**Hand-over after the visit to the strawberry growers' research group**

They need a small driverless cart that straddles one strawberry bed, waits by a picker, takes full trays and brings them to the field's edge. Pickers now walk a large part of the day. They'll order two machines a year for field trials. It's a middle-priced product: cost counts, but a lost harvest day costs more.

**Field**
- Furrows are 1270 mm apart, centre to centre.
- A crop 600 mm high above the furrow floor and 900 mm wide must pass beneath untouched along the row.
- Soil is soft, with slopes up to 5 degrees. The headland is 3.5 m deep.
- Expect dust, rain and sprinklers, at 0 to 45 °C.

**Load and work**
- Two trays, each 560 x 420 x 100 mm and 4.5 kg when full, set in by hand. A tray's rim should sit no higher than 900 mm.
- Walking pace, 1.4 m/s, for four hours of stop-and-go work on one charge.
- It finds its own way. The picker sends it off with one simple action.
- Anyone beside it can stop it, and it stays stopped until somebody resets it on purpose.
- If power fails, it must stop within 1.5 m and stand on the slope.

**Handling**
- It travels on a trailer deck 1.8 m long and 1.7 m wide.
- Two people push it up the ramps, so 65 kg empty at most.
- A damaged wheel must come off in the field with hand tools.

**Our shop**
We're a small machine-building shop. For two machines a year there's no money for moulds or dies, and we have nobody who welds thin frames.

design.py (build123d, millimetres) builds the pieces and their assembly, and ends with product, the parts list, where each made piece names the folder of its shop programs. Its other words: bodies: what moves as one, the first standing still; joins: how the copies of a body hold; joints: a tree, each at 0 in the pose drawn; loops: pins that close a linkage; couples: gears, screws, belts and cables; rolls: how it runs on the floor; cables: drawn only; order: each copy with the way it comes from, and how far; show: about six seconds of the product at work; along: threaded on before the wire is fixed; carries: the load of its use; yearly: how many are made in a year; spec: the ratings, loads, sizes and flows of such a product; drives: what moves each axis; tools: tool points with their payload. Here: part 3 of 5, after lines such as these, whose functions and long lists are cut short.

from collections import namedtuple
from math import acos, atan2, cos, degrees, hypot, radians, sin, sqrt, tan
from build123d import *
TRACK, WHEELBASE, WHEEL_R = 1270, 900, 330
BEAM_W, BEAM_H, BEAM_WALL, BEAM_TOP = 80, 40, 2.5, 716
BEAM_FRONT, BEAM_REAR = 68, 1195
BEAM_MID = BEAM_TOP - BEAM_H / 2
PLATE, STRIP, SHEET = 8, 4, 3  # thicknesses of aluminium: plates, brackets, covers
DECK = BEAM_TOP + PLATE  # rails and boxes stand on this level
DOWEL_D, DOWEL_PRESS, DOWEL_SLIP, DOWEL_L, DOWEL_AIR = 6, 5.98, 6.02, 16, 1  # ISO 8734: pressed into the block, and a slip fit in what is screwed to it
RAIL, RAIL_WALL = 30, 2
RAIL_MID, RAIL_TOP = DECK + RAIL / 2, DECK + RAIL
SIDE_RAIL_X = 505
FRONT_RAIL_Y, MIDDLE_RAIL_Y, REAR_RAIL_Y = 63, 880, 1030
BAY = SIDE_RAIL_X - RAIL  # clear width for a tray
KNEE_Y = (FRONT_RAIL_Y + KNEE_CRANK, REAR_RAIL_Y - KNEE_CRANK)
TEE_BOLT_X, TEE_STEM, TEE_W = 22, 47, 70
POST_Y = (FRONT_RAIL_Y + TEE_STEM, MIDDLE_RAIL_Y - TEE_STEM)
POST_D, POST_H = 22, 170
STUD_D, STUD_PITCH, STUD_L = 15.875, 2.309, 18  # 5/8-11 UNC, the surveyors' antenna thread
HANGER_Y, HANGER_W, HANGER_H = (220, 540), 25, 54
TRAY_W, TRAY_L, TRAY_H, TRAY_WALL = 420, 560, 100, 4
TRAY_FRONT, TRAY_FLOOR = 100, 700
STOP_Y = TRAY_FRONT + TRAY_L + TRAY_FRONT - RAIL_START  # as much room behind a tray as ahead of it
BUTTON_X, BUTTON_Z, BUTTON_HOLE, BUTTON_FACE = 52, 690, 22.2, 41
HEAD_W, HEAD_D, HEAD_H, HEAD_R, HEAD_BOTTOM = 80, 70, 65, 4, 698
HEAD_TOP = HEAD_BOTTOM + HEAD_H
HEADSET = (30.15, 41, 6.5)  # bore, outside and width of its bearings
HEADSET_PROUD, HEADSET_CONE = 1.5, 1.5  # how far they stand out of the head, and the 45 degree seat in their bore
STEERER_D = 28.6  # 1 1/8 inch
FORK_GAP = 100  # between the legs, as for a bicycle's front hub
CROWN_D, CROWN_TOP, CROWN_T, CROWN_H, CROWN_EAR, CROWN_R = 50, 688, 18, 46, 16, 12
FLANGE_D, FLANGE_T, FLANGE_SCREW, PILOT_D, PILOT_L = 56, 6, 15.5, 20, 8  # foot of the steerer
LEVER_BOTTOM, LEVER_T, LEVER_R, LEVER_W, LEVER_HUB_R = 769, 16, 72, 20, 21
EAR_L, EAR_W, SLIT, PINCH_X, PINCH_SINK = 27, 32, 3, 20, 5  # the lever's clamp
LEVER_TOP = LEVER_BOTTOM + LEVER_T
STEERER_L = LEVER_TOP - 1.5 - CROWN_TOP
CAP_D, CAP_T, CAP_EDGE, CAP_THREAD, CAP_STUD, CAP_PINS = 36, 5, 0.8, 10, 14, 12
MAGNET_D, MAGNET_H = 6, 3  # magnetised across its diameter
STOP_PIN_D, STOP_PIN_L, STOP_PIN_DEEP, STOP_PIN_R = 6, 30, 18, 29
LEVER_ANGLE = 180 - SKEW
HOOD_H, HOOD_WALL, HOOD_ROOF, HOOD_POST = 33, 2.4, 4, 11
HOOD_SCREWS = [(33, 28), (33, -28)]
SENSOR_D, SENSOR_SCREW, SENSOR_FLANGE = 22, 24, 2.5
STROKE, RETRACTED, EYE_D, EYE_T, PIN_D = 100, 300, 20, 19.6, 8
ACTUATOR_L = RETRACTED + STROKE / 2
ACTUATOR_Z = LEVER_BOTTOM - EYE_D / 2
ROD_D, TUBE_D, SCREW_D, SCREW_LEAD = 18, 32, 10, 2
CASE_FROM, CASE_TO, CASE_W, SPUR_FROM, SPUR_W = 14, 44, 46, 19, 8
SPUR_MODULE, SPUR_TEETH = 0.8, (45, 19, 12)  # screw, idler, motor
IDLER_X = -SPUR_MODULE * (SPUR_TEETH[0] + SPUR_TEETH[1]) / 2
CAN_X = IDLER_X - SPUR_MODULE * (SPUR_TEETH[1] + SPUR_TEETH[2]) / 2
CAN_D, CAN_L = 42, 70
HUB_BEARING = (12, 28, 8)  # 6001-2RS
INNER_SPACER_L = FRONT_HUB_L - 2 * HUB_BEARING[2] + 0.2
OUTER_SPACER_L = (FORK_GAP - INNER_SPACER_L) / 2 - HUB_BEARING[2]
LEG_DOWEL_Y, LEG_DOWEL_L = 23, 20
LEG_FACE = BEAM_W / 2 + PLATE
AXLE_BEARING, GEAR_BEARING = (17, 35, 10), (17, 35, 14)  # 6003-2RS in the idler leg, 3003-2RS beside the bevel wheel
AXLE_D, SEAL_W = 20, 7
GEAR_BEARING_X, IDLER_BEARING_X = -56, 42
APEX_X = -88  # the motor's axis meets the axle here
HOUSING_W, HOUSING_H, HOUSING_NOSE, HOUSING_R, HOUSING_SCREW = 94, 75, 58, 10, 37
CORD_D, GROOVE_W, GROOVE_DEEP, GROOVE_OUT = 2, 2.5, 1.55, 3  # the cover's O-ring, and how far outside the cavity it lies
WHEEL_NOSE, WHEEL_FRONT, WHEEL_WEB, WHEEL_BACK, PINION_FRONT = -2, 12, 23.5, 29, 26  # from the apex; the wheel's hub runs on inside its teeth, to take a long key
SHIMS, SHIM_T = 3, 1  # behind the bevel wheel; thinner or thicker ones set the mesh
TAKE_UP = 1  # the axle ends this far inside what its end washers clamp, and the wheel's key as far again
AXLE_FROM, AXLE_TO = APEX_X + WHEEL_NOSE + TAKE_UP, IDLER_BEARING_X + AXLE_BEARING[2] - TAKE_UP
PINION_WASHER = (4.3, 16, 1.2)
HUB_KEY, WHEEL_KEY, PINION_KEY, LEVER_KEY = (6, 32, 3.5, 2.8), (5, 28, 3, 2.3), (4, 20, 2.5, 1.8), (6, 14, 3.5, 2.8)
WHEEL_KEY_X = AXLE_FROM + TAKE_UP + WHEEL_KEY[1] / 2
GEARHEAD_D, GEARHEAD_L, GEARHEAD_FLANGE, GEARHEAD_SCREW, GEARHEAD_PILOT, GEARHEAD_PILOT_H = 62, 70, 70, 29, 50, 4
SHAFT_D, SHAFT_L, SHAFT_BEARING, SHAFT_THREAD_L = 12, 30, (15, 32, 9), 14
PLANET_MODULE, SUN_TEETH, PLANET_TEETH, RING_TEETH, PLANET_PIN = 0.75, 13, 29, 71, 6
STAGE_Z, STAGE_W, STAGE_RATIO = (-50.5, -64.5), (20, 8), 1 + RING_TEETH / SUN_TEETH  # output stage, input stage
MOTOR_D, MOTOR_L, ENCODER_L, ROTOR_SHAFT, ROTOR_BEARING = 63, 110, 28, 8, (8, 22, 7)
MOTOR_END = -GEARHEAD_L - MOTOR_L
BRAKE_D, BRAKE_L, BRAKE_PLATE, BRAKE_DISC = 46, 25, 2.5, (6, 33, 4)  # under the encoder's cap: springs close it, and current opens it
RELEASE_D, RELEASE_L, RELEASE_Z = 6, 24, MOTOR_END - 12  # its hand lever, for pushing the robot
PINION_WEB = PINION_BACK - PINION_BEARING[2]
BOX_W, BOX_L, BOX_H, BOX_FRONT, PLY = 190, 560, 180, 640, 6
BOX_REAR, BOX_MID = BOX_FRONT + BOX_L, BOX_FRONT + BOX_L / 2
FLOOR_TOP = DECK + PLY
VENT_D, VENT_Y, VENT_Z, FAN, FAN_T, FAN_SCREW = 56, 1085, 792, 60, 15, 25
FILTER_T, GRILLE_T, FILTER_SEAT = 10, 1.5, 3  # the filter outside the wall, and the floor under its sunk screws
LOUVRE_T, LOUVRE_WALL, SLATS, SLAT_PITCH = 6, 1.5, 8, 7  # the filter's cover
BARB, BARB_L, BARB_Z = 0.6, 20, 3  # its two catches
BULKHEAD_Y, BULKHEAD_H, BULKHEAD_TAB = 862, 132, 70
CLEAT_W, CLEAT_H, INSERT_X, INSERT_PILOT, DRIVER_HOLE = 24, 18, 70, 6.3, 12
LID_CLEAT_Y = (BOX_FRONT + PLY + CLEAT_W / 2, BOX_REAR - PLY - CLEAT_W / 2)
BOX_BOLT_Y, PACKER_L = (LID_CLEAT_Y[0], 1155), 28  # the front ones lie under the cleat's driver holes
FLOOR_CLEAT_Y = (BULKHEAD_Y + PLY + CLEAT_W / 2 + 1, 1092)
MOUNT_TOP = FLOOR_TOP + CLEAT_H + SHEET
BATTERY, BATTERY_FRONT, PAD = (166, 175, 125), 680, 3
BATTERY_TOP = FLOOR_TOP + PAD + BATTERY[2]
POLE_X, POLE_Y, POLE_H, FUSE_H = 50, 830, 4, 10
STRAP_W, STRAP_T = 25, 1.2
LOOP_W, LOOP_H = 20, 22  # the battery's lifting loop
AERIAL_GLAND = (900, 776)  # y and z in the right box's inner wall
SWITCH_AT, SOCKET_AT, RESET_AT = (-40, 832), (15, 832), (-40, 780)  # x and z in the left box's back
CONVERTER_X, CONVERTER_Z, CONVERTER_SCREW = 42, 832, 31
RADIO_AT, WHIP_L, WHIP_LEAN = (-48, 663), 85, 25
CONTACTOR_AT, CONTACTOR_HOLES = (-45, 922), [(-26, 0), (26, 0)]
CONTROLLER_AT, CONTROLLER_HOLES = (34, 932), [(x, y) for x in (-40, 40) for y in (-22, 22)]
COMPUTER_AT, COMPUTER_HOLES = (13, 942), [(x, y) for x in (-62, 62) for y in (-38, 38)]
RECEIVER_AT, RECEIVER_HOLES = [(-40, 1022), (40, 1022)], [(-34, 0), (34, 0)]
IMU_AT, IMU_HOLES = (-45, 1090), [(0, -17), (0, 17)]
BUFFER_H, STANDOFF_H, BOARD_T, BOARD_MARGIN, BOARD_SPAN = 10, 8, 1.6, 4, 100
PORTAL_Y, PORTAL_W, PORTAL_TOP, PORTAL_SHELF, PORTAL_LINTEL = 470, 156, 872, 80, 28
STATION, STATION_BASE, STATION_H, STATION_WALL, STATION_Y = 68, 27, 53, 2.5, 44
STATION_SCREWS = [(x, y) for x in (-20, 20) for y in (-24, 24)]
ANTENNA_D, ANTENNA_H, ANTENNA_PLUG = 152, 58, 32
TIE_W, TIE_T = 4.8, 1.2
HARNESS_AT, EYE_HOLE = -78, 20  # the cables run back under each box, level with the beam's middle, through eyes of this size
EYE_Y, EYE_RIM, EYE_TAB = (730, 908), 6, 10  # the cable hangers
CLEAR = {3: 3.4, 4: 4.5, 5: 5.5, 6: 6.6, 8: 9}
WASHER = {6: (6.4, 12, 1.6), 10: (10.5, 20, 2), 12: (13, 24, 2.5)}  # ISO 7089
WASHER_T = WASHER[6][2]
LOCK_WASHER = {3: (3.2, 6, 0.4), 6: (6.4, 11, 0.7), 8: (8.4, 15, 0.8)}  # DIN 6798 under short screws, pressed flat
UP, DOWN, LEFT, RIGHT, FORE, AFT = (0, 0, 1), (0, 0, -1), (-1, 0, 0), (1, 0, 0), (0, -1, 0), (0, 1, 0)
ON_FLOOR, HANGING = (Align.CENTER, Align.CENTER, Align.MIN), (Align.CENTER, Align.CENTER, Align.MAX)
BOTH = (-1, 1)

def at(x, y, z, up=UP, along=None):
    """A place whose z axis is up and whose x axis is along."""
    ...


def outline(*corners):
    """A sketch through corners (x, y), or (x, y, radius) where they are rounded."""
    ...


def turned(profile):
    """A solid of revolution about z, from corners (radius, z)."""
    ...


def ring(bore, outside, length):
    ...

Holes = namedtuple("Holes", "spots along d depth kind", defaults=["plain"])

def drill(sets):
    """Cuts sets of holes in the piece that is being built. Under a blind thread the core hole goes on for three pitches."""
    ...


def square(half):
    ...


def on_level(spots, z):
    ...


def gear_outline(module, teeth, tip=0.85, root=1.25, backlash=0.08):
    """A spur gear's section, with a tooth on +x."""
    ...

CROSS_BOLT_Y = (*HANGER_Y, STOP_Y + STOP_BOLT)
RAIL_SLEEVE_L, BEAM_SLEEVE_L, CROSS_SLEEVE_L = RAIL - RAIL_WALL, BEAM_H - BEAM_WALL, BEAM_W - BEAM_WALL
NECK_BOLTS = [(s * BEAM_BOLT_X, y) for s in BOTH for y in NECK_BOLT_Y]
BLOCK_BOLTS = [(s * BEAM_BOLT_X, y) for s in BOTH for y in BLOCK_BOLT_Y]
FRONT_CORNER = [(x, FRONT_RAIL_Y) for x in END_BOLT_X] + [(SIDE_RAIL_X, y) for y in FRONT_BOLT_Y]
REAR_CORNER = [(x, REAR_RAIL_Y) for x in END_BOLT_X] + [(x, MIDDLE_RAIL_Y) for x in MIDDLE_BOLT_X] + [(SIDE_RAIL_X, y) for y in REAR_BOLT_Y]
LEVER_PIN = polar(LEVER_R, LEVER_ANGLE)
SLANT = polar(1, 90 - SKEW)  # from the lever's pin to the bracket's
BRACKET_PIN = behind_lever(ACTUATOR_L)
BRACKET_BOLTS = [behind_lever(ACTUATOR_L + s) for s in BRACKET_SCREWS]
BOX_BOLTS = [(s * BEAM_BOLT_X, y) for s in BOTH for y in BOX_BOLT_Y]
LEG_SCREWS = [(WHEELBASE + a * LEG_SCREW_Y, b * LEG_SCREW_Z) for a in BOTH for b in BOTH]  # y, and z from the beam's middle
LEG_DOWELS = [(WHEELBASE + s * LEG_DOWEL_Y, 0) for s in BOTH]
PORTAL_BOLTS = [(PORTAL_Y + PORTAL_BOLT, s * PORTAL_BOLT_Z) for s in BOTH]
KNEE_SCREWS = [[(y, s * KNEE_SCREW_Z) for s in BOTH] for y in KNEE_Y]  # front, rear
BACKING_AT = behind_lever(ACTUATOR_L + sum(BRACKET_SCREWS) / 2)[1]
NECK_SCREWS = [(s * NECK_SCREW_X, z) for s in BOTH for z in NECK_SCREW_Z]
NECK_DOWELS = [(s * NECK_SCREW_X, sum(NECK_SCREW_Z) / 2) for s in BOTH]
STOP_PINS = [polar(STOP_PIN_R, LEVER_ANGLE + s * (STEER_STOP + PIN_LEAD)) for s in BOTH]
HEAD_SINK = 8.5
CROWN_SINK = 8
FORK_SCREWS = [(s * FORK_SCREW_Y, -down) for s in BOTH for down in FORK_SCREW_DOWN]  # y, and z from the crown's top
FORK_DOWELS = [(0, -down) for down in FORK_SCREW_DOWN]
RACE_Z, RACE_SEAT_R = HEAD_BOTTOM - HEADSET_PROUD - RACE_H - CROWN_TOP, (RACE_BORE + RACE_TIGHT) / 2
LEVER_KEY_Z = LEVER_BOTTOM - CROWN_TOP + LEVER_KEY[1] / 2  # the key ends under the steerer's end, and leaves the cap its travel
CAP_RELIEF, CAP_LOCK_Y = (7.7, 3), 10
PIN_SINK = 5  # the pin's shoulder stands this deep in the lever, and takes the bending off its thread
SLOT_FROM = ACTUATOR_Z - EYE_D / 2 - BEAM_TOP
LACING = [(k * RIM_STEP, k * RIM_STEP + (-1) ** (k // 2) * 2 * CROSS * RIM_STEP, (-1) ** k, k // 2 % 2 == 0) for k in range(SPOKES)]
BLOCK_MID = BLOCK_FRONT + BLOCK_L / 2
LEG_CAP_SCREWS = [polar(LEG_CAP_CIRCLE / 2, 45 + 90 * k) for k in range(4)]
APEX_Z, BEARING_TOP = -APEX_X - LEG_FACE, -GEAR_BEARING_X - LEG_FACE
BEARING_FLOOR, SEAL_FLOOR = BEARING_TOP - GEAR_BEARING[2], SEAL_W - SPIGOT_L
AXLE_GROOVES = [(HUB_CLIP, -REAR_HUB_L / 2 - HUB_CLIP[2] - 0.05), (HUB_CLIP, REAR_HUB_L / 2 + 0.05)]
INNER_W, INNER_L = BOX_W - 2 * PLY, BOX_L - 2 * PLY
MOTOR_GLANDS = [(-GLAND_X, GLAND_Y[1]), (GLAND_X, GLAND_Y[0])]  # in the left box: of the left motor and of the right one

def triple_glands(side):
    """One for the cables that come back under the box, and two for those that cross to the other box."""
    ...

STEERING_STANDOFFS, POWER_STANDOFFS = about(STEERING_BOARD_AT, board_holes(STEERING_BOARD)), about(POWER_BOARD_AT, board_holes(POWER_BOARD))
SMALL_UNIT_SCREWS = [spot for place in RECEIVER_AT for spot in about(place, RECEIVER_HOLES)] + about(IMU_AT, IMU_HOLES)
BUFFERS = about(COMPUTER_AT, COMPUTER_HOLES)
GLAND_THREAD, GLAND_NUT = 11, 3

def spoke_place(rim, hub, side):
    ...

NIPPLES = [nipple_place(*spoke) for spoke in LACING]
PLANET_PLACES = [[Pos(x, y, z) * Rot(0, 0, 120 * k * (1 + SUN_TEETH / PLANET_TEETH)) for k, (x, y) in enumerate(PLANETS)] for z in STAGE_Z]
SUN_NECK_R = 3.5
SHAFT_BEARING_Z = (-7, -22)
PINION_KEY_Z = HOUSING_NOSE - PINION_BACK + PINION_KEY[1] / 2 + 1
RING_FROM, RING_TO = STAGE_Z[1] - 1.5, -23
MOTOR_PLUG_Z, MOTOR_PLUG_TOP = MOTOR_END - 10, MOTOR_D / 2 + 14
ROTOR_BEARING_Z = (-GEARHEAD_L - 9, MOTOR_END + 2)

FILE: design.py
def make_motor_stator():
    """Can, magnets, brushes and end shields."""
    r, front, seat = MOTOR_D / 2, -GEARHEAD_L, ROTOR_BEARING[1] / 2
    with BuildPart() as piece:
        add(turned([(5, front), (r, front), (r, MOTOR_END), (5, MOTOR_END), (5, MOTOR_END + 2), (seat, MOTOR_END + 2), (seat, MOTOR_END + 9), (r - 2, MOTOR_END + 9), (r - 2, MOTOR_END + 32),
                    (22.5, MOTOR_END + 32), (22.5, front - 20), (r - 2, front - 20), (r - 2, front - 9), (seat, front - 9), (seat, front - 2), (5, front - 2)]))
        with Locations(*[(0, s * (r + 8.1) / 2, MOTOR_END + 20) for s in BOTH]):  # brushes
            Box(6, r - 10.1, 8)
    return piece.part


def make_motor_rotor():
    """Shaft with the first sun, armature, commutator and the encoder's disc."""
    r, front, end = ROTOR_SHAFT / 2, -GEARHEAD_L, MOTOR_END
    tail, disc = BRAKE_DISC[0] / 2, MOTOR_END - BRAKE_L - 12
    with BuildPart() as piece:
        add(turned([(0, STAGE_Z[1]), (SUN_NECK_R, STAGE_Z[1]), (SUN_NECK_R, front), (r, front), (r, front - 9), (6, front - 9), (6, front - 12), (18, front - 12), (18, front - 20), (22, front - 20), (22, end + 32), (18, end + 32), (18, end + 26),
                    (9, end + 26), (9, end + 14), (6, end + 14), (6, end + 9), (r, end + 9), (r, end), (tail, end), (tail, disc), (18, disc), (18, disc - 1), (0, disc - 1)]))
        extrude(Pos(0, 0, STAGE_Z[1]) * gear_outline(PLANET_MODULE, SUN_TEETH), amount=STAGE_W[1], dir=UP)
    return piece.part


RELEASE = at(1 - BRAKE_D / 2, 0, RELEASE_Z, LEFT)


def make_drive_brake():
    """Friction plate, armature and coil, drawn open, with the hand lever outside the cap."""
    r, bore, room = BRAKE_D / 2, ROTOR_SHAFT / 2, BRAKE_DISC[1] / 2 + 0.5
    near, far = MOTOR_END - BRAKE_PLATE, MOTOR_END - BRAKE_PLATE - BRAKE_DISC[2] - 0.2
    with BuildPart() as piece:
        add(turned([(bore, MOTOR_END), (r, MOTOR_END), (r, MOTOR_END - BRAKE_L), (bore, MOTOR_END - BRAKE_L), (bore, far), (room, far), (room, near), (bore, near)]))
        with Locations(RELEASE):
            Cylinder(RELEASE_D / 2, (MOTOR_D - BRAKE_D) / 2 + 3, align=ON_FLOOR)
        with BuildSketch(Plane.YZ.offset(-MOTOR_D / 2 - 1)):
            with Locations((0, RELEASE_Z - RELEASE_L / 2)):
                SlotCenterToCenter(RELEASE_L, RELEASE_D + 3, rotation=90)
        extrude(amount=-3)
    return piece.part


def make_brake_disc():
    return ring(*BRAKE_DISC)


def make_encoder():
    """Cap over brake and encoder, with the reading head, and the plug for the hybrid cable."""
    r, end = MOTOR_D / 2, MOTOR_END - BRAKE_L - ENCODER_L
    with BuildPart() as piece:
        add(turned([(r, MOTOR_END), (r, end, 4), (0, end), (0, end + 2), (r - 2, end + 2, 2), (r - 2, MOTOR_END)]))
        with Locations((0, -22, MOTOR_END - BRAKE_L - 12.5)):
            Box(14, 16, 9)
            with Locations((0, 3, 0)):
                Box(14, 12, 2.5, mode=Mode.SUBTRACT)
        with Locations(at(0, 1 - r, MOTOR_PLUG_Z, FORE)):
            Cylinder(8, MOTOR_PLUG_TOP - r + 1, align=ON_FLOOR)
        with Locations(RELEASE):
            Cylinder(RELEASE_D / 2, r, align=ON_FLOOR, mode=Mode.SUBTRACT)
    return piece.part


# ================================================================ Bought: steering actuator and angle sensor
# The actuator's rear pin is the y axis, and its rod points to +z. It is drawn at half stroke.

TUBE_END, NUT_Z, NUT_L = RETRACTED - 20, RETRACTED - 106, 20
ACTUATOR_PLUG = (CAN_X, 0, CASE_FROM - 10)


def eye(z):
    """Adds an eye with its pin hole."""
    with Locations(at(0, 0, z, AFT)):
        Cylinder(EYE_D / 2, EYE_T)
        Cylinder(PIN_D / 2 + 0.025, EYE_T, mode=Mode.SUBTRACT)


def make_actuator_housing():
    with BuildPart() as piece:
        with BuildSketch(Plane.XY.offset(CASE_FROM)):
            with Locations((CAN_X / 2, 0)):
                SlotCenterToCenter(-CAN_X, CASE_W)
        extrude(amount=CASE_TO - CASE_FROM)
        fillet(piece.edges().group_by(Axis.Z)[0], 2)
        with Locations((0, 0, PIN_D)):
            Box(EYE_D - 6, EYE_T, CASE_FROM - PIN_D, align=ON_FLOOR)
        eye(0)
        with Locations(ACTUATOR_PLUG):
            Cylinder(5.5, 10, align=ON_FLOOR)
        add(turned([(0, CASE_TO), (TUBE_D / 2, CASE_TO), (TUBE_D / 2, TUBE_END - 14), (TUBE_D / 2 + 1.5, TUBE_END - 14), (TUBE_D / 2 + 1.5, TUBE_END, 2), (0, TUBE_END)]))
        with BuildSketch(Plane.XY.offset(SPUR_FROM - 0.3)):
            with Locations((CAN_X / 2, 0)):
                SlotCenterToCenter(-CAN_X, CASE_W - 6)
        extrude(amount=SPUR_W + 0.6, mode=Mode.SUBTRACT)
        with Locations((IDLER_X, 0, SPUR_FROM - 1)):
            Cylinder(2, SPUR_W + 2, align=ON_FLOOR)
        drill([Holes([(0, 0, CASE_TO - 7)], UP, TUBE_D - 4, TUBE_END - CASE_TO - 5), Holes([(0, 0, TUBE_END)], DOWN, ROD_D + 0.1, 14),
               Holes([(0, 0, SPUR_FROM)], UP, 12, CASE_TO), Holes([(0, 0, CASE_TO - 7)], DOWN, ROTOR_BEARING[1], ROTOR_BEARING[2]), Holes([(CAN_X, 0, SPUR_FROM)], UP, 10, CASE_TO - SPUR_FROM)])
    return piece.part


def make_actuator_stator():
    r, end = CAN_D / 2, CASE_TO + CAN_L
    return turned([(2.525, CASE_TO), (r, CASE_TO), (r, end, 3), (0, end), (0, end - 2), (2.525, end - 2), (2.525, end - 7), (r - 1.5, end - 7), (r - 1.5, end - 18),
                   (14.4, end - 18), (14.4, CASE_TO + 10), (r - 1.5, CASE_TO + 10), (r - 1.5, CASE_TO + 5), (2.525, CASE_TO + 5)])


def spur(k):
    return Pos(0, 0, SPUR_FROM) * gear_outline(SPUR_MODULE, SPUR_TEETH[k], tip=0.75, backlash=0.12)


def make_actuator_rotor():
    end = CASE_TO + CAN_L
    with BuildPart() as piece:
        add(turned([(0, SPUR_FROM), (2.5, SPUR_FROM), (2.5, CASE_TO + 5.2), (5, CASE_TO + 5.2), (5, CASE_TO + 10), (14, CASE_TO + 10), (14, end - 18), (5, end - 18), (5, end - 7.2),
                    (2.5, end - 7.2), (2.5, end - 2.5), (0, end - 2.5)]))
        extrude(spur(2), amount=SPUR_W, dir=UP)
    return piece.part


def make_actuator_idler():
    with BuildPart() as piece:
        extrude(spur(1), amount=SPUR_W, dir=UP)
        Hole(2.025)
    return piece.part


def make_lead_screw():
    r, seat = SCREW_D / 2, CASE_TO - 7
    with BuildPart() as piece:
        add(turned([(0, SPUR_FROM), (r, SPUR_FROM), (r, seat - ROTOR_BEARING[2]), (4, seat - ROTOR_BEARING[2]), (4, seat), (r, seat), (r, TUBE_END - 10), (0, TUBE_END - 10)]))
        extrude(spur(0), amount=SPUR_W, dir=UP)
    return piece.part


def make_push_rod():
    """The push tube with its nut and its eye."""
    r, bore, nut = ROD_D / 2, SCREW_D / 2 + 0.05, TUBE_D / 2 - 2.05
    with BuildPart() as piece:
        add(turned([(bore, NUT_Z), (nut, NUT_Z), (nut, NUT_Z + NUT_L), (r, NUT_Z + NUT_L), (r, ACTUATOR_L - 5), (0, ACTUATOR_L - 5), (0, ACTUATOR_L - 20), (r - 1.5, ACTUATOR_L - 20),
                    (r - 1.5, NUT_Z + NUT_L), (bore, NUT_Z + NUT_L)]))
        eye(ACTUATOR_L)
    return piece.part


SENSOR_H, SENSOR_NOSE, SENSOR_TAIL = 7, 4.5, 16


def make_angle_sensor():
    with BuildPart() as piece:
        with BuildSketch():
            SlotCenterToCenter(2 * SENSOR_SCREW, 12)
            Circle(SENSOR_D / 2 + 2)
            with Locations((-SENSOR_SCREW, 0), (SENSOR_SCREW, 0)):
                Circle(1.6, mode=Mode.SUBTRACT)
        extrude(amount=SENSOR_FLANGE)
        add(turned([(0, -SENSOR_NOSE), (SENSOR_D / 2, -SENSOR_NOSE), (SENSOR_D / 2, SENSOR_H, 1.5), (0, SENSOR_H)]))
        with Locations(at(0, 0, SENSOR_H / 2, AFT)):
            Cylinder(3, SENSOR_TAIL, align=ON_FLOOR)
    return piece.part


# ================================================================ Bought: electrics

def make_battery():
    with BuildPart() as piece:
        with BuildSketch():
            RectangleRounded(*BATTERY[:2], 5)
        extrude(amount=BATTERY[2])
        with Locations(*[(s * POLE_X, POLE_Y - BATTERY_FRONT - BATTERY[1] / 2, BATTERY[2]) for s in BOTH]):
            Cylinder(8, POLE_H, align=ON_FLOOR)
        drill([Holes([(s * POLE_X, POLE_Y - BATTERY_FRONT - BATTERY[1] / 2, BATTERY[2] + POLE_H) for s in BOTH], DOWN, 6, 14)])
    return piece.part


LUG_T, LUG_L, LUG_RISE, BARREL_D = 1.5, 24, 4.5, 8
FUSE_W, FUSE_BORE, BUSH_T, BOOT_WALL = 20, 8.4, 2, 1.5


def make_cable_lug(hole):
    """Its barrel points to +y."""
    with BuildPart() as piece:
        with BuildSketch():
            with Locations((0, 5)):
                SlotCenterToCenter(10, hole + 5.6, rotation=90)
            Circle(hole / 2, mode=Mode.SUBTRACT)
        extrude(amount=LUG_T)
        with Locations(at(0, 12, LUG_RISE, AFT)):
            Cylinder(BARREL_D / 2, LUG_L - 12, align=ON_FLOOR)
    return piece.part


def make_terminal_fuse():
    """Its lower face lies on the pole, and its upper face under the lug."""
    with BuildPart() as piece:
        Box(FUSE_W, FUSE_W, FUSE_H, align=ON_FLOOR)
        fillet(piece.edges().filter_by(Axis.Z), 3)
        Hole(FUSE_BORE / 2)
    return piece.part


def make_fuse_bush():
    """Keeps the pole's screw off the lug, so that all current goes through the fuse."""
    sleeve = FUSE_BORE / 2 - 0.1
    return turned([(3.1, -FUSE_H), (sleeve, -FUSE_H), (sleeve, 0), (7, 0), (7, BUSH_T), (3.1, BUSH_T)])


def make_pole_boot():
    """Grips the lug's barrel, and is folded over the pole; its z = 0 is the lug's underside."""
    x, back, low, high = FUSE_W / 2 + 0.5, 17.5, 0.5 - POLE_H, 9
    with BuildPart() as piece:
        for wall, mode in ((BOOT_WALL, Mode.ADD), (0, Mode.SUBTRACT)):
            with BuildSketch(Plane.XY.offset(low)):
                with Locations((0, (back - x) / 2)):
                    RectangleRounded(2 * (x + wall), x + back + 2 * wall, 3 + wall)
            extrude(amount=high + wall - low, mode=mode)
        with Locations(at(0, back, LUG_RISE, AFT)):
            Cylinder(BARREL_D / 2 + BOOT_WALL, LUG_L - back, align=ON_FLOOR)
            Cylinder(BARREL_D / 2 - 0.15, LUG_L - back, align=ON_FLOOR, mode=Mode.SUBTRACT)
    return piece.part


def make_battery_strap():
    low, high = -STRAP_T, BATTERY_TOP - DECK
    length = BATTERY[1]
    with BuildPart() as piece:
        with BuildSketch(Plane.YZ):
            with Locations((0, high / 2)):
                RectangleRounded(length + 2 * STRAP_T, high - 2 * low, STRAP_T)
                Rectangle(length, high, mode=Mode.SUBTRACT)
        extrude(amount=STRAP_W / 2, both=True)
        with Locations((0, -30, high)):  # cam buckle
            Box(STRAP_W + 4, 36, 7, align=ON_FLOOR)
    return piece.part


def make_lifting_loop():
    """Webbing round the battery, glued to its case so that it can't slip out; it passes over the strap, and its slack stands up for a hand."""
    x, top, strap = BATTERY[0] / 2, BATTERY[2], STRAP_W / 2 + 3
    inside = outline((-x, 0), (x, 0), (x, top), (x - 16, top + LOOP_H), (strap + 12, top + LOOP_H), (strap, top + STRAP_T), (-strap, top + STRAP_T), (-x, top))
    with BuildPart() as piece:
        with BuildSketch(Plane.XZ):
            add(inside)
            offset(amount=STRAP_T)
            add(inside, mode=Mode.SUBTRACT)
        extrude(amount=LOOP_W / 2, both=True)
    return piece.part


FOOT_T, SOCKET_H = 2, 7


def cased_unit(size, holes, screw, sockets=(), fins=0):
    """A case on a thin foot with screw holes, with sockets (x, y, width, depth) and cooling fins on top."""
    width, depth, height = size
    with BuildPart() as piece:
        with BuildSketch():
            RectangleRounded(max(width, 2 * max(x for x, _ in holes) + 9), max(depth, 2 * max(y for _, y in holes) + 9), 3)
            with Locations(*holes):
                Circle(CLEAR[screw] / 2, mode=Mode.SUBTRACT)
        extrude(amount=FOOT_T)
        with BuildSketch():
            RectangleRounded(width, depth, 3)
        extrude(amount=height)
        if fins:
            with Locations((0, 0, height)), GridLocations(width / (fins + 1), 0, fins, 1):
                Box(2, depth - 36, 5, align=ON_FLOOR)
        for x, y, w, d in sockets:
            with Locations((x, y, height)):
                Box(w, d, SOCKET_H, align=ON_FLOOR)
    return piece.part


CONTROLLER, COMPUTER, RECEIVER, IMU, CONVERTER = (70, 68, 22), (112, 100, 36), (58, 46, 18), (24, 24, 12), (50, 42, 20)
# Sockets on their tops: x, y, width, depth
CONTROLLER_PORTS = {"left motor": (-22, -26, 18, 10), "supply": (0, -26, 18, 10), "right motor": (22, -26, 18, 10), "data": (0, 26, 30, 9), "brakes": (-26, 26, 9, 8)}
COMPUTER_PORTS = {"button": (-44, -42, 12, 8), "radio": (-26, -42, 13, 6), "receiver 1": (-8, -42, 13, 6), "supply": (-46, 42, 10, 8), "imu": (-29, 42, 13, 6),
                  "watchdog": (-12, 42, 12, 8), "data": (5, 42, 12, 8), "steering": (22, 42, 12, 8), "receiver 2": (42, 42, 13, 6)}
RECEIVER_PORTS = {"antenna": (-18, 12, 8, 8), "data": (0, -14, 13, 6), "supply": (18, 12, 9, 7)}
IMU_PORTS = {"data": (0, 0, 9, 6)}
CONVERTER_PORTS = {"in": (-12, 0, 12, 8), "out": (12, 0, 12, 8)}
FUSE_PORTS = {f"{way} {end}": (x, y, 9, 8) for way, x in (("feed", 15), ("drive", 0), ("charge", -15)) for end, y in (("in", -12), ("out", 12))}


def make_drive_controller():
    return cased_unit(CONTROLLER, CONTROLLER_HOLES, 4, CONTROLLER_PORTS.values(), 8)


def make_computer():
    return cased_unit(COMPUTER, COMPUTER_HOLES, 3, COMPUTER_PORTS.values(), 13)


def make_receiver():
    return cased_unit(RECEIVER, RECEIVER_HOLES, 3, RECEIVER_PORTS.values())


def make_imu():
    return cased_unit(IMU, IMU_HOLES, 3, IMU_PORTS.values())


def make_converter():
    return cased_unit(CONVERTER, [(-CONVERTER_SCREW, 0), (CONVERTER_SCREW, 0)], 4, CONVERTER_PORTS.values())

def make_fuse_block():
    """Three separate blade fuses under a cover; it has a converter's case and holes."""
    return cased_unit(CONVERTER, [(-CONVERTER_SCREW, 0), (CONVERTER_SCREW, 0)], 4, FUSE_PORTS.values())


CONTACTOR_H, CONTACTOR_STUD = 60, 11


def make_contactor():
    with BuildPart() as piece:
        with BuildSketch():
            SlotCenterToCenter(2 * CONTACTOR_HOLES[1][0], 14)
            with Locations(*CONTACTOR_HOLES):
                Circle(CLEAR[4] / 2, mode=Mode.SUBTRACT)
        extrude(amount=FOOT_T)
        Cylinder(20, CONTACTOR_H - 12, align=ON_FLOOR)
        with Locations((-CONTACTOR_STUD, 0), (CONTACTOR_STUD, 0)):
            Cylinder(4, CONTACTOR_H, align=ON_FLOOR)
        with Locations((0, 13)):  # coil plug
            Box(10, 6, CONTACTOR_H - 6, align=ON_FLOOR)
        Box(2, 18, CONTACTOR_H, align=ON_FLOOR)  # barrier between the studs
    return piece.part


RADIO, WHIP_KNEE = (20, 30, 24), 14


def make_radio():
    with BuildPart() as piece:
        Box(*RADIO, align=ON_FLOOR)
        fillet(piece.edges().filter_by(Axis.Z), 2)
    return piece.part


def make_whip_aerial():
    with BuildPart() as piece:
        Cylinder(5, WHIP_KNEE, align=ON_FLOOR)
        with Locations((0, 0, WHIP_KNEE)):
            Sphere(5.5)
        add(Pos(0, 0, WHIP_KNEE) * Rot(WHIP_LEAN, 0, 0) * turned([(0, 0), (5, 0), (4, WHIP_L, 3), (0, WHIP_L)]))
    return piece.part


def fan_frame(depth, guard):
    """Adds a square frame with its screw holes, and a grille of that thickness on z = 0."""
    with BuildSketch() as frame:
        RectangleRounded(FAN, FAN, 4)
        Circle(VENT_D / 2 + 0.5, mode=Mode.SUBTRACT)
        with Locations(*square(FAN_SCREW)):
            Circle(CLEAR[4] / 2, mode=Mode.SUBTRACT)
    with BuildSketch() as grille:
        for r in (24, 18):
            Circle(r)
            Circle(r - 1.5, mode=Mode.SUBTRACT)
        Rectangle(FAN - 2, 2)
        Rectangle(2, FAN - 2)
    extrude(frame.sketch, amount=depth, dir=UP)
    extrude(grille.sketch, amount=guard, dir=UP)


def make_fan():
    """Lies on the wall's inner face with z = 0, and blows into the box."""
    with BuildPart() as piece:
        fan_frame(FAN_T, GRILLE_T)
        Cylinder(13, FAN_T - 1, align=ON_FLOOR)
        with Locations((0, 0, FAN_T / 2 + 1)), PolarLocations(19.5, 7):
            Box(15, 14, 1, rotation=(45, 0, 0))
    return piece.part


COVER_INSIDE = FAN + 0.2


def barbs():
    """The section of both catches: a long lead-in toward the wall, and a back of 45 degrees that lets go to a pull."""
    x = COVER_INSIDE / 2
    with BuildSketch() as flat:
        add(outline((x, BARB_Z - 3 * BARB), (x, BARB_Z + BARB), (x - BARB, BARB_Z)))
        mirror(about=Plane.YZ)
    return flat.sketch


def make_filter_frame():
    """Lies on the wall's outer face with z = 0; the cover's barbs catch in its sides."""
    with BuildPart() as piece:
        fan_frame(FILTER_T, GRILLE_T)
        drill([Holes(on_level(square(FAN_SCREW), FILTER_T), DOWN, 8, FILTER_T - FILTER_SEAT)])
        extrude(Plane.XZ * barbs(), amount=BARB_L / 2 + 1, both=True, mode=Mode.SUBTRACT)
    return piece.part


def make_filter_mat():
    with BuildPart() as piece:
        Cylinder(VENT_D / 2 + 0.5, FILTER_T - GRILLE_T, align=ON_FLOOR)
    return piece.part


def make_filter_cover():
    """Clips over the frame, with +y up. Its slats overlap and fall outward, and its lower wall is open to drain; it comes off by hand, and the mat with it."""
    outside, front = COVER_INSIDE + 2 * LOUVRE_WALL, FILTER_T + LOUVRE_T
    slat = outline(*[(s * LOUVRE_T / 2 + t * LOUVRE_WALL / 2, z) for s, t, z in ((1, -1, FILTER_T), (1, 1, FILTER_T), (-1, 1, front), (-1, -1, front))])
    with BuildPart() as piece:
        with BuildSketch():
            RectangleRounded(outside, outside, 4 + LOUVRE_WALL)
            RectangleRounded(COVER_INSIDE, COVER_INSIDE, 4, mode=Mode.SUBTRACT)
        extrude(amount=front)
        with Locations((0, -FAN / 2, FILTER_T)):
            Box(FAN - 20, 3 * LOUVRE_WALL, LOUVRE_T, align=ON_FLOOR, mode=Mode.SUBTRACT)
        with BuildSketch(Plane.YZ):
            with GridLocations(SLAT_PITCH, 0, SLATS, 1):
                add(slat)
        extrude(amount=COVER_INSIDE / 2, both=True)
        extrude(Plane.XZ * barbs(), amount=BARB_L / 2, both=True)
    return piece.part


SWITCH_DEPTH, SWITCH_STUD, SOCKET_DEPTH, BUTTON_DEPTH = 44, 11, 16, 37


def make_main_switch():
    """Its body lies behind the wall, whose inner face is z = 0; the key stands outside."""
    with BuildPart() as piece:
        add(turned([(0, 14 - SWITCH_DEPTH), (22, 14 - SWITCH_DEPTH, 3), (22, 0), (11, 0), (11, PLY + 8), (6, PLY + 8), (6, PLY + 14), (0, PLY + 14)]))
        with Locations((-SWITCH_STUD, 0), (SWITCH_STUD, 0)):
            Cylinder(4, SWITCH_DEPTH, align=HANGING)
        with Locations((0, 0, PLY + 9)):
            Box(6, 20, 16, align=ON_FLOOR)
    return piece.part


def make_charge_socket():
    return turned([(0, -SOCKET_DEPTH), (6, -SOCKET_DEPTH), (6, -GLAND_THREAD), (8, -GLAND_THREAD), (8, 0), (9.5, 0), (9.5, 2), (8, 2), (8, 8), (6.5, 8), (6.5, 0), (0, 0)])


def make_socket_cap():
    return turned([(7.85, 2), (9.5, 2), (9.5, 10, 1), (0, 10), (0, 8), (7.85, 8)])


def make_push_button():
    return turned([(0, -BUTTON_DEPTH), (6, -BUTTON_DEPTH), (6, -30), (9.5, -30), (9.5, -16), (11, -16), (11, 0), (12.5, 0), (12.5, 1), (11, 2.2), (8.5, 2.2), (8.5, 4, 1), (0, 4)])


def make_antenna():
    r = ANTENNA_D / 2
    with BuildPart() as piece:
        with BuildSketch(Plane.XZ):
            with BuildLine():
                Polyline((0, ANTENNA_H), (0, STUD_L + 2), (STUD_D / 2, STUD_L + 2), (STUD_D / 2, 0), (17, 0), (22, 20), (r - 6, 26), (r, 30), (r, 36))
                Spline((r, 36), (r - 24, ANTENNA_H - 7), (0, ANTENNA_H), tangents=[(-0.5, 1), (-1, 0)])
            make_face()
        revolve(axis=Axis.Z)
        with Locations((0, ANTENNA_PLUG, 8)):
            Cylinder(6, 17, align=ON_FLOOR)
    return piece.part


def station_shell(low, high, floor):
    """Adds one half of the stop station's case, closed at its floor, or else at its top."""
    with BuildSketch(Plane.XY.offset(low)) as outside:
        RectangleRounded(STATION, STATION, 5)
    with BuildSketch(Plane.XY.offset(low + STATION_WALL * floor)) as inside:
        RectangleRounded(STATION - 2 * STATION_WALL, STATION - 2 * STATION_WALL, 3)
    extrude(outside.sketch, amount=high - low, dir=UP)
    extrude(inside.sketch, amount=high - low - STATION_WALL, dir=UP, mode=Mode.SUBTRACT)


def make_station_base():
    with BuildPart() as piece:
        station_shell(0, STATION_BASE, True)
        drill([Holes(on_level(STATION_SCREWS, 0), UP, CLEAR[4], STATION_WALL), Holes([(0, STATION / 2, STATION_BASE / 2)], FORE, 20, STATION_WALL)])
    return piece.part


def make_station_lid():
    """With the button's collar, and its contact block underneath."""
    with BuildPart() as piece:
        station_shell(STATION_BASE, STATION_H, False)
        fillet(piece.edges().group_by(Axis.Z)[-1], 2)
        with Locations((0, 0, STATION_H - 1)):
            Cylinder(14.75, 12, align=ON_FLOOR)
            Box(30, 20, STATION_H - 10, align=HANGING)
        drill([Holes([(0, 0, STATION_H + 11)], DOWN, 18, 12), Holes(on_level(square(27.5), STATION_H), DOWN, 6, 1.5)])
    return piece.part


def make_station_head():
    top = STATION_H + 39
    return turned([(0, STATION_H + 5), (9, STATION_H + 5), (9, top - 19), (20, top - 19, 1.5), (20, top, 9.5), (0, top)])


def make_cable_tie(width, height, lanes, d):
    """Round a tube about the origin, and over the cables that lie on its +y face at x = lanes."""
    x, y = width / 2, height / 2
    low, high = min(lanes) - d / 2, max(lanes) + d / 2
    with BuildPart() as piece:
        inside = outline((-x, -y), (x, -y), (x, y), (high, y + d), (low, y + d), (-x, y))
        with BuildSketch():
            add(inside)
            offset(amount=TIE_T)
            add(inside, mode=Mode.SUBTRACT)
            with Locations((x + 0.5, 0)):
                Rectangle(5, 7, align=(Align.MIN, Align.CENTER))
        extrude(amount=TIE_W / 2, both=True)
    return piece.part


# ================================================================ What it carries

def make_tray():
    """A picker's tray of corrugated board, with lowered middles in its walls and stacking ledges on its corners."""
    with BuildPart() as piece:
        Box(TRAY_W, TRAY_L, TRAY_H, align=ON_FLOOR)
        with Locations((0, 0, TRAY_WALL)):
            Box(TRAY_W - 2 * TRAY_WALL, TRAY_L - 2 * TRAY_WALL, TRAY_H, align=ON_FLOOR, mode=Mode.SUBTRACT)
        extrude(Plane.XZ * outline((-95, TRAY_H), (-75, TRAY_H - 28), (75, TRAY_H - 28), (95, TRAY_H)), amount=TRAY_L, both=True, mode=Mode.SUBTRACT)
        extrude(Plane.YZ * outline((-150, TRAY_H), (-120, TRAY_H - 25), (120, TRAY_H - 25), (150, TRAY_H)), amount=TRAY_W, both=True, mode=Mode.SUBTRACT)
        with Locations(*[(x * (TRAY_W / 2 - 55), y * (TRAY_L / 2 - 9), TRAY_H) for x in BOTH for y in BOTH]):
            Box(110, 18, TRAY_WALL, align=HANGING)
    return piece.part


PUNNET, PUNNET_PITCH = (190, 124, 78), (202, 130)


def make_punnet():
    """A closed clamshell for one pound of berries."""
    width, depth, height = PUNNET
    with BuildPart() as piece:
        for wall, mode in ((0, Mode.ADD), (0.5, Mode.SUBTRACT)):
            for z, less in ((wall, 26), (54, 8), (height - wall, 24)):
                with BuildSketch(Plane.XY.offset(z)):
                    RectangleRounded(width - less - 2 * wall, depth - less - 2 * wall, 18 - wall)
            loft(ruled=True, mode=mode)
        with BuildSketch(Plane.XY.offset(53.5)):  # the rim where the lid closes
            RectangleRounded(width, depth, 22)
            RectangleRounded(width - 8.6, depth - 8.6, 17.7, mode=Mode.SUBTRACT)
        extrude(amount=1)
        with Locations(*[(s * 30, 0, height) for s in BOTH]):  # vents
            Cylinder(4, 2, mode=Mode.SUBTRACT)
    return piece.part


# ================================================================ Where the copies stand

LEFT_SIDE, RIGHT_SIDE = Pos(-TRACK / 2, 0, 0), Pos(TRACK / 2, 0, 0)


def left(*places):
    return [LEFT_SIDE * place for place in places]


def right(*places):
    return [RIGHT_SIDE * place for place in places]


def both(*places):
    """Places in a side module: the left module's copies, then the right one's."""
    return left(*places) + right(*places)


def upright(spots, z, up=UP):
    return [at(x, y, z, up) for x, y in spots]


def lifted(place, *heights):
    return [place * Pos(0, 0, z) for z in heights]


def on_washers(places):
    return [place * Pos(0, 0, WASHER_T) for place in places]


def on_lock_washers(places, d):
    return [place * Pos(0, 0, LOCK_WASHER[d][2]) for place in places]


FRONT_AXLE, REAR_AXLE = at(0, 0, WHEEL_R, RIGHT, FORE), at(0, WHEELBASE, WHEEL_R, RIGHT, FORE)
WHEELS = both(FRONT_AXLE, REAR_AXLE)
STEERER, LEVER = Pos(0, 0, CROWN_TOP) * Rot(0, 0, LEVER_ANGLE), Pos(0, 0, LEVER_BOTTOM) * Rot(0, 0, LEVER_ANGLE)
CUPS = [at(0, 0, HEAD_BOTTOM, DOWN), at(0, 0, HEAD_TOP)]
ROD_WAY = (-SLANT[0], -SLANT[1], 0)
ACTUATOR = at(*BRACKET_PIN, ACTUATOR_Z, ROD_WAY, (SLANT[1], -SLANT[0], 0))
HOUSING, LEG_CAP = at(-LEG_FACE, WHEELBASE, WHEEL_R, LEFT, FORE), at(LEG_FACE, WHEELBASE, WHEEL_R, RIGHT)
MOTOR, PINION = at(APEX_X, WHEELBASE - HOUSING_NOSE, WHEEL_R, AFT), at(APEX_X, WHEELBASE, WHEEL_R, FORE)
TRAY_X, TRAY_Y = (RAIL + BAY) / 2, TRAY_FRONT + TRAY_L / 2
HOOD_TOP, LID_Z, BOARD_Z = HEAD_TOP + HOOD_H, DECK + BOX_H - PLY, MOUNT_TOP + STANDOFF_H
BATTERY_Y, POLE_TOP = BATTERY_FRONT + BATTERY[1] / 2, BATTERY_TOP + POLE_H
LUG_Z = {-1: POLE_TOP, 1: POLE_TOP + FUSE_H}  # minus, plus
LUGS = [Pos(s * POLE_X, POLE_Y, LUG_Z[s]) for s in BOTH]
POLE_SEATS = [LUGS[0] * Pos(0, 0, LUG_T), LUGS[1] * Pos(0, 0, LUG_T + BUSH_T)]
STOP_STATION = Pos(0, PORTAL_Y + STATION_Y, PORTAL_TOP)
STATION_GLAND = STOP_STATION * at(0, STATION / 2, STATION_BASE / 2, AFT)
CONVERTERS = [at(s * CONVERTER_X, BULKHEAD_Y + PLY, CONVERTER_Z, AFT, (s, 0, 0)) for s in BOTH]
BUTTON, SWITCH, CHARGER = at(BUTTON_X, BUTTON_FACE, BUTTON_Z, FORE), at(SWITCH_AT[0], BOX_REAR - PLY, SWITCH_AT[1], AFT), at(SOCKET_AT[0], BOX_REAR, SOCKET_AT[1], AFT)
RESET, FUSE_BLOCK = at(RESET_AT[0], BOX_REAR, RESET_AT[1], AFT), CONVERTERS[0]
VENT = at(-BOX_W / 2, VENT_Y, VENT_Z, LEFT, FORE)
WALL_GLAND = at(-BOX_W / 2, *AERIAL_GLAND, LEFT)
SINGLE_GLANDS = left(*upright(MOTOR_GLANDS, DECK, DOWN))
TRIPLE_GLANDS = left(*upright(triple_glands(-1), DECK, DOWN)) + right(*upright(triple_glands(1), DECK, DOWN), WALL_GLAND)
CLEATS = [Pos(0, y, FLOOR_TOP + CLEAT_H) for y in FLOOR_CLEAT_Y] + [Pos(0, y, LID_Z) for y in LID_CLEAT_Y]
CORNER_BOLTS = [(s * x, y) for s in BOTH for x, y in FRONT_CORNER + REAR_CORNER]
NUT_BOLTS = [(x, y) for x, y in CORNER_BOLTS if y not in (FRONT_RAIL_Y, REAR_RAIL_Y)]  # the others go into the knees
KNEE_SEATS = [module * at(s * BEAM_W / 2, y, BEAM_MID + z, (s, 0, 0)) for module, s in zip((LEFT_SIDE, RIGHT_SIDE), BOTH) for pair in KNEE_SCREWS for y, z in pair]
PORTAL_SEATS = [both(*[at(s * (BEAM_W / 2 + STRIP), y, BEAM_MID + z, (s, 0, 0)) for y, z in PORTAL_BOLTS]) for s in BOTH]  # of the heads, of the nuts
TEE_BOLTS = [(s * TEE_BOLT_X, y) for s in BOTH for y in (FRONT_RAIL_Y, MIDDLE_RAIL_Y)]
FRAME_IN, FRAME_OUT = SIDE_RAIL_X - RAIL / 2, SIDE_RAIL_X + RAIL / 2
FORK_OUT, AXLE_WASHER_T = FORK_GAP / 2 + PLATE, WASHER[12][2]
HUB_BEARINGS = lifted(FRONT_AXLE, -INNER_SPACER_L / 2 - HUB_BEARING[2], INNER_SPACER_L / 2)
HEADSET_BEARINGS = [cup * Pos(0, 0, HEADSET_PROUD - HEADSET[2]) for cup in CUPS]
BOARD_SPOTS = both(*upright(STEERING_STANDOFFS, MOUNT_TOP)) + left(*upright(POWER_STANDOFFS, MOUNT_TOP))
POST_SEATS, BRACKET_SEATS = [at(0, y, DECK - STRIP, DOWN) for y in POST_Y], both(*upright(BRACKET_BOLTS, BEAM_TOP - BEAM_WALL - PLATE, DOWN))
SMALL_UNIT_SEATS = right(*upright(SMALL_UNIT_SCREWS, MOUNT_TOP + FOOT_T), *upright(BUFFERS, MOUNT_TOP + BUFFER_H + FOOT_T))
BEAM_TIE_Y, CENTRE_TIE_Y, MIDDLE_TIE_X, HARNESS_TIE_X = (290, 525, 585), (290, 440, 590, 740), (110, 240, 370), range(-375, 376, 150)
RAIL_LANES = (-5.2, 0, 5.2)
SIDE_TIE_Y, FRONT_TIE_X = (290, 440), (-300, -150, 150, 300)  # for the cable between the stop stations

PLACES = {
    # beams and tray frame
    "Side beam": both(Pos(0, 0, BEAM_MID)),
    "Neck": both(Pos(0, 0, BEAM_MID)),
    "Leg block": both(Pos(0, BLOCK_MID, BEAM_MID)),
    "Beam plug": both(at(0, BEAM_REAR, BEAM_MID, AFT)),
    "Front track plate": left(Pos(0, 0, BEAM_TOP)) + right(at(0, 0, DECK, DOWN, LEFT)),
    "Rear track plate": left(Pos(0, 0, BEAM_TOP)) + right(at(0, 0, DECK, DOWN, LEFT)),
    "Plate screw": both(*upright(NECK_BOLTS + BLOCK_BOLTS, DECK)),
    "Track knee": [at(s * (TRACK - BEAM_W) / 2, y, BEAM_MID, (0, 0, s * end), (-s, 0, 0)) for s in BOTH for y, end in zip(KNEE_Y, BOTH)],
    "Knee washer": KNEE_SEATS,
    "Knee screw": on_washers(KNEE_SEATS),
    "Front rail": [at(0, FRONT_RAIL_Y, RAIL_MID, UP, AFT)],
    "Middle rail": [at(0, MIDDLE_RAIL_Y, RAIL_MID, UP, AFT)],
    "Rear rail": [at(0, REAR_RAIL_Y, RAIL_MID, UP, AFT)],
    "Side rail": [Pos(s * SIDE_RAIL_X, 0, RAIL_MID) for s in BOTH],
    "Centre rail": [Pos(0, 0, RAIL_MID)],
    "Rail plug": [at(s * FRAME_OUT, y, RAIL_MID, (s, 0, 0)) for s in BOTH for y in (FRONT_RAIL_Y, REAR_RAIL_Y)],
    "Button plate": [at(0, FRONT_RAIL_Y, DECK, DOWN, LEFT)],
    "Tee plate": [at(0, MIDDLE_RAIL_Y, DECK - STRIP, UP, LEFT)],
    "Rail sleeve": upright(CORNER_BOLTS + TEE_BOLTS, RAIL_TOP - RAIL_SLEEVE_L) + [at(s * SIDE_RAIL_X + RAIL / 2 - RAIL_SLEEVE_L, y, RAIL_MID, RIGHT) for s in BOTH for y in CROSS_BOLT_Y],
    "Centre sleeve": [at(RAIL / 2 - RAIL_SLEEVE_L, y, RAIL_MID, RIGHT) for y in CROSS_BOLT_Y],
    "Rail washer": upright(CORNER_BOLTS + TEE_BOLTS, RAIL_TOP),
    "Rail bolt": upright(CORNER_BOLTS, RAIL_TOP + WASHER_T),
    "Tee bolt": upright(TEE_BOLTS, RAIL_TOP + WASHER_T),
    "Rail nut": upright(NUT_BOLTS, BEAM_TOP, DOWN) + upright(TEE_BOLTS, DECK - STRIP, DOWN),
    "Tray hanger": [Pos(s * TRAY_X, y, TRAY_FLOOR - STRIP) for s in BOTH for y in HANGER_Y],
    "Tray stop": [at(x, STOP_Y, RAIL_MID) for x in (-FRAME_IN, RAIL / 2)] + [at(x, STOP_Y, RAIL_MID, DOWN, LEFT) for x in (-RAIL / 2, FRAME_IN)],
    "Hanger bolt": [at(s * (FRAME_IN - STRIP), y, RAIL_MID, (-s, 0, 0)) for s in BOTH for y in CROSS_BOLT_Y],
    "Centre bolt": [at(s * (RAIL / 2 + STRIP), y, RAIL_MID, (s, 0, 0)) for s in BOTH for y in CROSS_BOLT_Y],
    "Hanger washer": [at(s * FRAME_OUT, y, RAIL_MID, (s, 0, 0)) for s in BOTH for y in CROSS_BOLT_Y],
    "Hanger nut": [at(s * (FRAME_OUT + WASHER_T), y, RAIL_MID, (s, 0, 0)) for s in BOTH for y in CROSS_BOLT_Y],
    "Antenna post": [Pos(0, y, RAIL_TOP) for y in POST_Y],
    "Post lock washer": POST_SEATS,
    "Post bolt": on_lock_washers(POST_SEATS, 8),
    "Satellite antenna": [Pos(0, y, RAIL_TOP + POST_H) for y in POST_Y],
    "Send-back button": [BUTTON],
    "Button nut": [BUTTON * Pos(0, 0, -STRIP - GLAND_NUT)] + left(RESET * Pos(0, 0, -PLY - GLAND_NUT)),
    # steering
    "Head block": both(Pos(0, 0, HEAD_BOTTOM)),
    "Head dowel": both(*[at(x, (HEAD_D + DOWEL_L) / 2, z, FORE) for x, z in NECK_DOWELS]),
    "Head screw": both(*[at(x, HEAD_SINK - HEAD_D / 2, z, FORE) for x, z in NECK_SCREWS]),
    "Steering stop pin": both(*upright(STOP_PINS, HEAD_TOP - STOP_PIN_DEEP)),
    "Headset cup": both(*CUPS),
    "Headset outer ring": both(*HEADSET_BEARINGS),
    "Headset inner ring": both(*HEADSET_BEARINGS),
    "Crown race": both(Pos(0, 0, CROWN_TOP + RACE_Z)),
    "Headset cover": both(Pos(0, 0, HEAD_TOP + HEADSET_PROUD)),
    "Fork crown": both(Pos(0, 0, CROWN_TOP)),
    "Steerer": both(STEERER),
    "Steerer screw": both(*upright(square(FLANGE_SCREW), CROWN_TOP - CROWN_T + CROWN_SINK, DOWN)),
    "Fork leg": both(*[at(x, 0, WHEEL_R, RIGHT) for x in (-FORK_OUT, FORK_GAP / 2)]),
    "Fork dowel": both(*[at(s * (FORK_OUT - DOWEL_L), y, CROWN_TOP + z, (s, 0, 0)) for s in BOTH for y, z in FORK_DOWELS]),
    "Fork screw": both(*[at(s * FORK_OUT, y, CROWN_TOP + z, (s, 0, 0)) for s in BOTH for y, z in FORK_SCREWS]),
    "Lever key": both(STEERER * Pos(STEERER_D / 2 - LEVER_KEY[2], 0, LEVER_KEY_Z)),
    "Steering lever": both(LEVER),
    "Pinch screw": both(LEVER * at(-PINCH_X, EAR_W / 2 - PINCH_SINK, LEVER_T / 2, AFT)),
    "Top cap": both(Pos(0, 0, LEVER_TOP)),
    "Cap set screw": both(Pos(0, CAP_LOCK_Y, CROWN_TOP + STEERER_L + 6)),
    "Sensor magnet": both(Pos(0, 0, LEVER_TOP + CAP_T - MAGNET_H)),
    "Sensor hood": both(Pos(0, 0, HEAD_TOP)),
    "Hood screw": both(*upright(HOOD_SCREWS, HOOD_TOP)),
    "Steering encoder": both(Pos(0, 0, HOOD_TOP)),
    "Encoder screw": both(*upright([(s * SENSOR_SCREW, 0) for s in BOTH], HOOD_TOP + SENSOR_FLANGE)),
    "Actuator bracket": both(at(*BRACKET_PIN, BEAM_TOP, UP, (*SLANT, 0))),
    "Backing plate": both(Pos(0, BACKING_AT, BEAM_TOP - BEAM_WALL - PLATE)),
    "Bracket lock washer": BRACKET_SEATS,
    "Bracket screw": on_lock_washers(BRACKET_SEATS, 6),
    "Bracket pin": both(Pos(*BRACKET_PIN, BEAM_TOP + SLOT_FROM)),
    "Lever pin": both(at(*LEVER_PIN, LEVER_BOTTOM + PIN_SINK, DOWN)),
    "Actuator housing": both(ACTUATOR),
    "Actuator stator": both(ACTUATOR * Pos(CAN_X, 0, 0)),
    "Actuator rotor": both(ACTUATOR * Pos(CAN_X, 0, 0)),
    "Actuator idler": both(ACTUATOR * Pos(IDLER_X, 0, 0)),
    "Actuator lead screw": both(ACTUATOR),
    "Actuator thrust bearing": both(ACTUATOR * Pos(0, 0, CASE_TO - 7 - ROTOR_BEARING[2])),
    "Actuator rod": both(ACTUATOR),
    # wheels: left front, left rear, right front, right rear
    "Rim": WHEELS,
    "Rim tape": WHEELS,
    "Inner tube": WHEELS,
    "Tyre": WHEELS,
    "Outer spoke": [wheel * spoke_place(*spoke[:3]) for wheel in WHEELS for spoke in LACING if spoke[3]],
    "Inner spoke": [wheel * spoke_place(*spoke[:3]) for wheel in WHEELS for spoke in LACING if not spoke[3]],
    "Spoke nipple": [wheel * nipple for wheel in WHEELS for nipple in NIPPLES],
    "Front hub": both(FRONT_AXLE),
    "Hub bearing outer ring": both(*HUB_BEARINGS),
    "Hub bearing inner ring": both(*HUB_BEARINGS),
    "Inner spacer": both(*lifted(FRONT_AXLE, -INNER_SPACER_L / 2)),
    "Outer spacer": both(*lifted(FRONT_AXLE, -FORK_GAP / 2, FORK_GAP / 2 - OUTER_SPACER_L)),
    "Front axle washer": both(*lifted(FRONT_AXLE, -FORK_OUT - AXLE_WASHER_T, -FORK_OUT - 2 * AXLE_WASHER_T)),
    "Front axle": both(at(FORK_OUT - 1, 0, WHEEL_R, LEFT)),
    "Front nut washer": both(*lifted(FRONT_AXLE, FORK_OUT)),
    "Front axle nut": both(*lifted(FRONT_AXLE, FORK_OUT + WASHER[10][2])),
    # rear legs and drives
    "Drive leg": both(at(-LEG_FACE, WHEELBASE, WHEEL_R, RIGHT)),
    "Idler leg": both(at(BEAM_W / 2, WHEELBASE, WHEEL_R, RIGHT)),
    "Leg dowel": both(*[at(s * (LEG_FACE - LEG_DOWEL_L), y, BEAM_MID + z, (s, 0, 0)) for s in BOTH for y, z in LEG_DOWELS]),
    "Leg screw": both(*[at(s * LEG_FACE, y, BEAM_MID + z, (s, 0, 0)) for s in BOTH for y, z in LEG_SCREWS]),
    "Bearing cap": both(LEG_CAP),
    "Bearing cap screw": both(*[LEG_CAP * Pos(x, y, PLATE) for x, y in LEG_CAP_SCREWS]),
    "Rear hub": both(REAR_AXLE),
    "Rear axle": both(REAR_AXLE),
    "Hub key": both(REAR_AXLE * Pos(AXLE_D / 2 - HUB_KEY[2], 0, 0)),
    "Hub circlip": both(*lifted(REAR_AXLE, *[z + 0.05 for _, z in AXLE_GROOVES])),
    "Axle bearing outer ring": both(*lifted(REAR_AXLE, IDLER_BEARING_X)),
    "Axle bearing inner ring": both(*lifted(REAR_AXLE, IDLER_BEARING_X)),
    "Gear bearing outer ring": both(*lifted(REAR_AXLE, GEAR_BEARING_X)),
    "Gear bearing inner ring": both(*lifted(REAR_AXLE, GEAR_BEARING_X)),
    "Gear housing": both(HOUSING),
    "Housing screw": both(*[HOUSING * at(x, y, -PLATE, DOWN) for x, y in square(HOUSING_SCREW)]),
    "Bore circlip": both(*lifted(HOUSING, BEARING_TOP)),
    "Shaft seal": both(*lifted(HOUSING, SEAL_FLOOR - SEAL_W)),
    "Mesh shim": both(*lifted(REAR_AXLE, *[GEAR_BEARING_X - SHIM_T * (k + 1) for k in range(SHIMS)])),
    "Wheel key": both(REAR_AXLE * Pos(AXLE_BEARING[0] / 2 - WHEEL_KEY[2], 0, WHEEL_KEY_X)),
    "Bevel wheel": both(*lifted(REAR_AXLE, APEX_X)),
    "End washer": both(*lifted(REAR_AXLE, AXLE_FROM - TAKE_UP - PLATE, AXLE_TO + TAKE_UP)),
    "End screw": both(REAR_AXLE * at(0, 0, AXLE_FROM - TAKE_UP - PLATE, DOWN), REAR_AXLE * Pos(0, 0, AXLE_TO + TAKE_UP + PLATE)),
    "Cover O-ring": both(*lifted(HOUSING, HOUSING_H - GROOVE_DEEP + CORD_D / 2)),
    "Gear cover": both(*lifted(HOUSING, HOUSING_H)),
    "Cover screw": both(*[HOUSING * Pos(x, y, HOUSING_H + SHEET) for x, y in square(HOUSING_SCREW)]),
    "Bevel pinion": both(PINION),
    "Pinion key": both(MOTOR * Pos(SHAFT_D / 2 - PINION_KEY[2], 0, PINION_KEY_Z)),
    "Pinion washer": both(*lifted(MOTOR, HOUSING_NOSE - PINION_FRONT)),
    "Pinion screw": both(*lifted(MOTOR, HOUSING_NOSE - PINION_FRONT + PINION_WASHER[2])),
    "Pinion bearing outer ring": both(*lifted(PINION, PINION_WEB)),
    "Pinion bearing inner ring": both(*lifted(PINION, PINION_WEB)),
    "Gearhead housing": both(MOTOR),
    "Gearhead bearing": both(*lifted(MOTOR, *SHAFT_BEARING_Z)),
    "Output carrier": both(MOTOR),
    "Middle carrier": both(MOTOR),
    "Output planet": both(*[MOTOR * place for place in PLANET_PLACES[0]]),
    "Input planet": both(*[MOTOR * place for place in PLANET_PLACES[1]]),
    "Thrust washer": both(*lifted(MOTOR, RING_FROM)),
    "Drive motor stator": both(MOTOR),
    "Drive motor bearing": both(*lifted(MOTOR, *ROTOR_BEARING_Z)),
    "Drive motor rotor": both(MOTOR),
    "Drive brake": both(MOTOR),
    "Brake disc": both(*lifted(MOTOR, MOTOR_END - BRAKE_PLATE - BRAKE_DISC[2] - 0.1)),
    "Drive encoder": both(MOTOR),
    "Motor screw": both(*[MOTOR * at(x, y, -PLATE, DOWN) for x, y in square(GEARHEAD_SCREW)]),
    # boxes
    "Beam sleeve": both(*upright(BOX_BOLTS, BEAM_TOP - BEAM_SLEEVE_L)),
    "Box packer": both(*[Pos(0, y, BEAM_TOP) for y in BOX_BOLT_Y]),
    "Left floor": left(Pos(0, 0, DECK)),
    "Right floor": right(Pos(0, 0, DECK)),
    "Plain wall": both(at(INNER_W / 2, 0, DECK, RIGHT)),
    "Left vent wall": left(at(-BOX_W / 2, 0, DECK, RIGHT)),
    "Right vent wall": right(at(-BOX_W / 2, 0, DECK, RIGHT)),
    "Front wall": both(at(0, BOX_FRONT + PLY, DECK, FORE)),
    "Switch wall": left(at(0, BOX_REAR, DECK, FORE)),
    "Back wall": right(at(0, BOX_REAR, DECK, FORE)),
    "Bulkhead": both(at(0, BULKHEAD_Y + PLY, FLOOR_TOP, FORE)),
    "Cable hanger": both(*[at(HARNESS_AT, y + PLY / 2, BEAM_MID, FORE) for y in EYE_Y]),
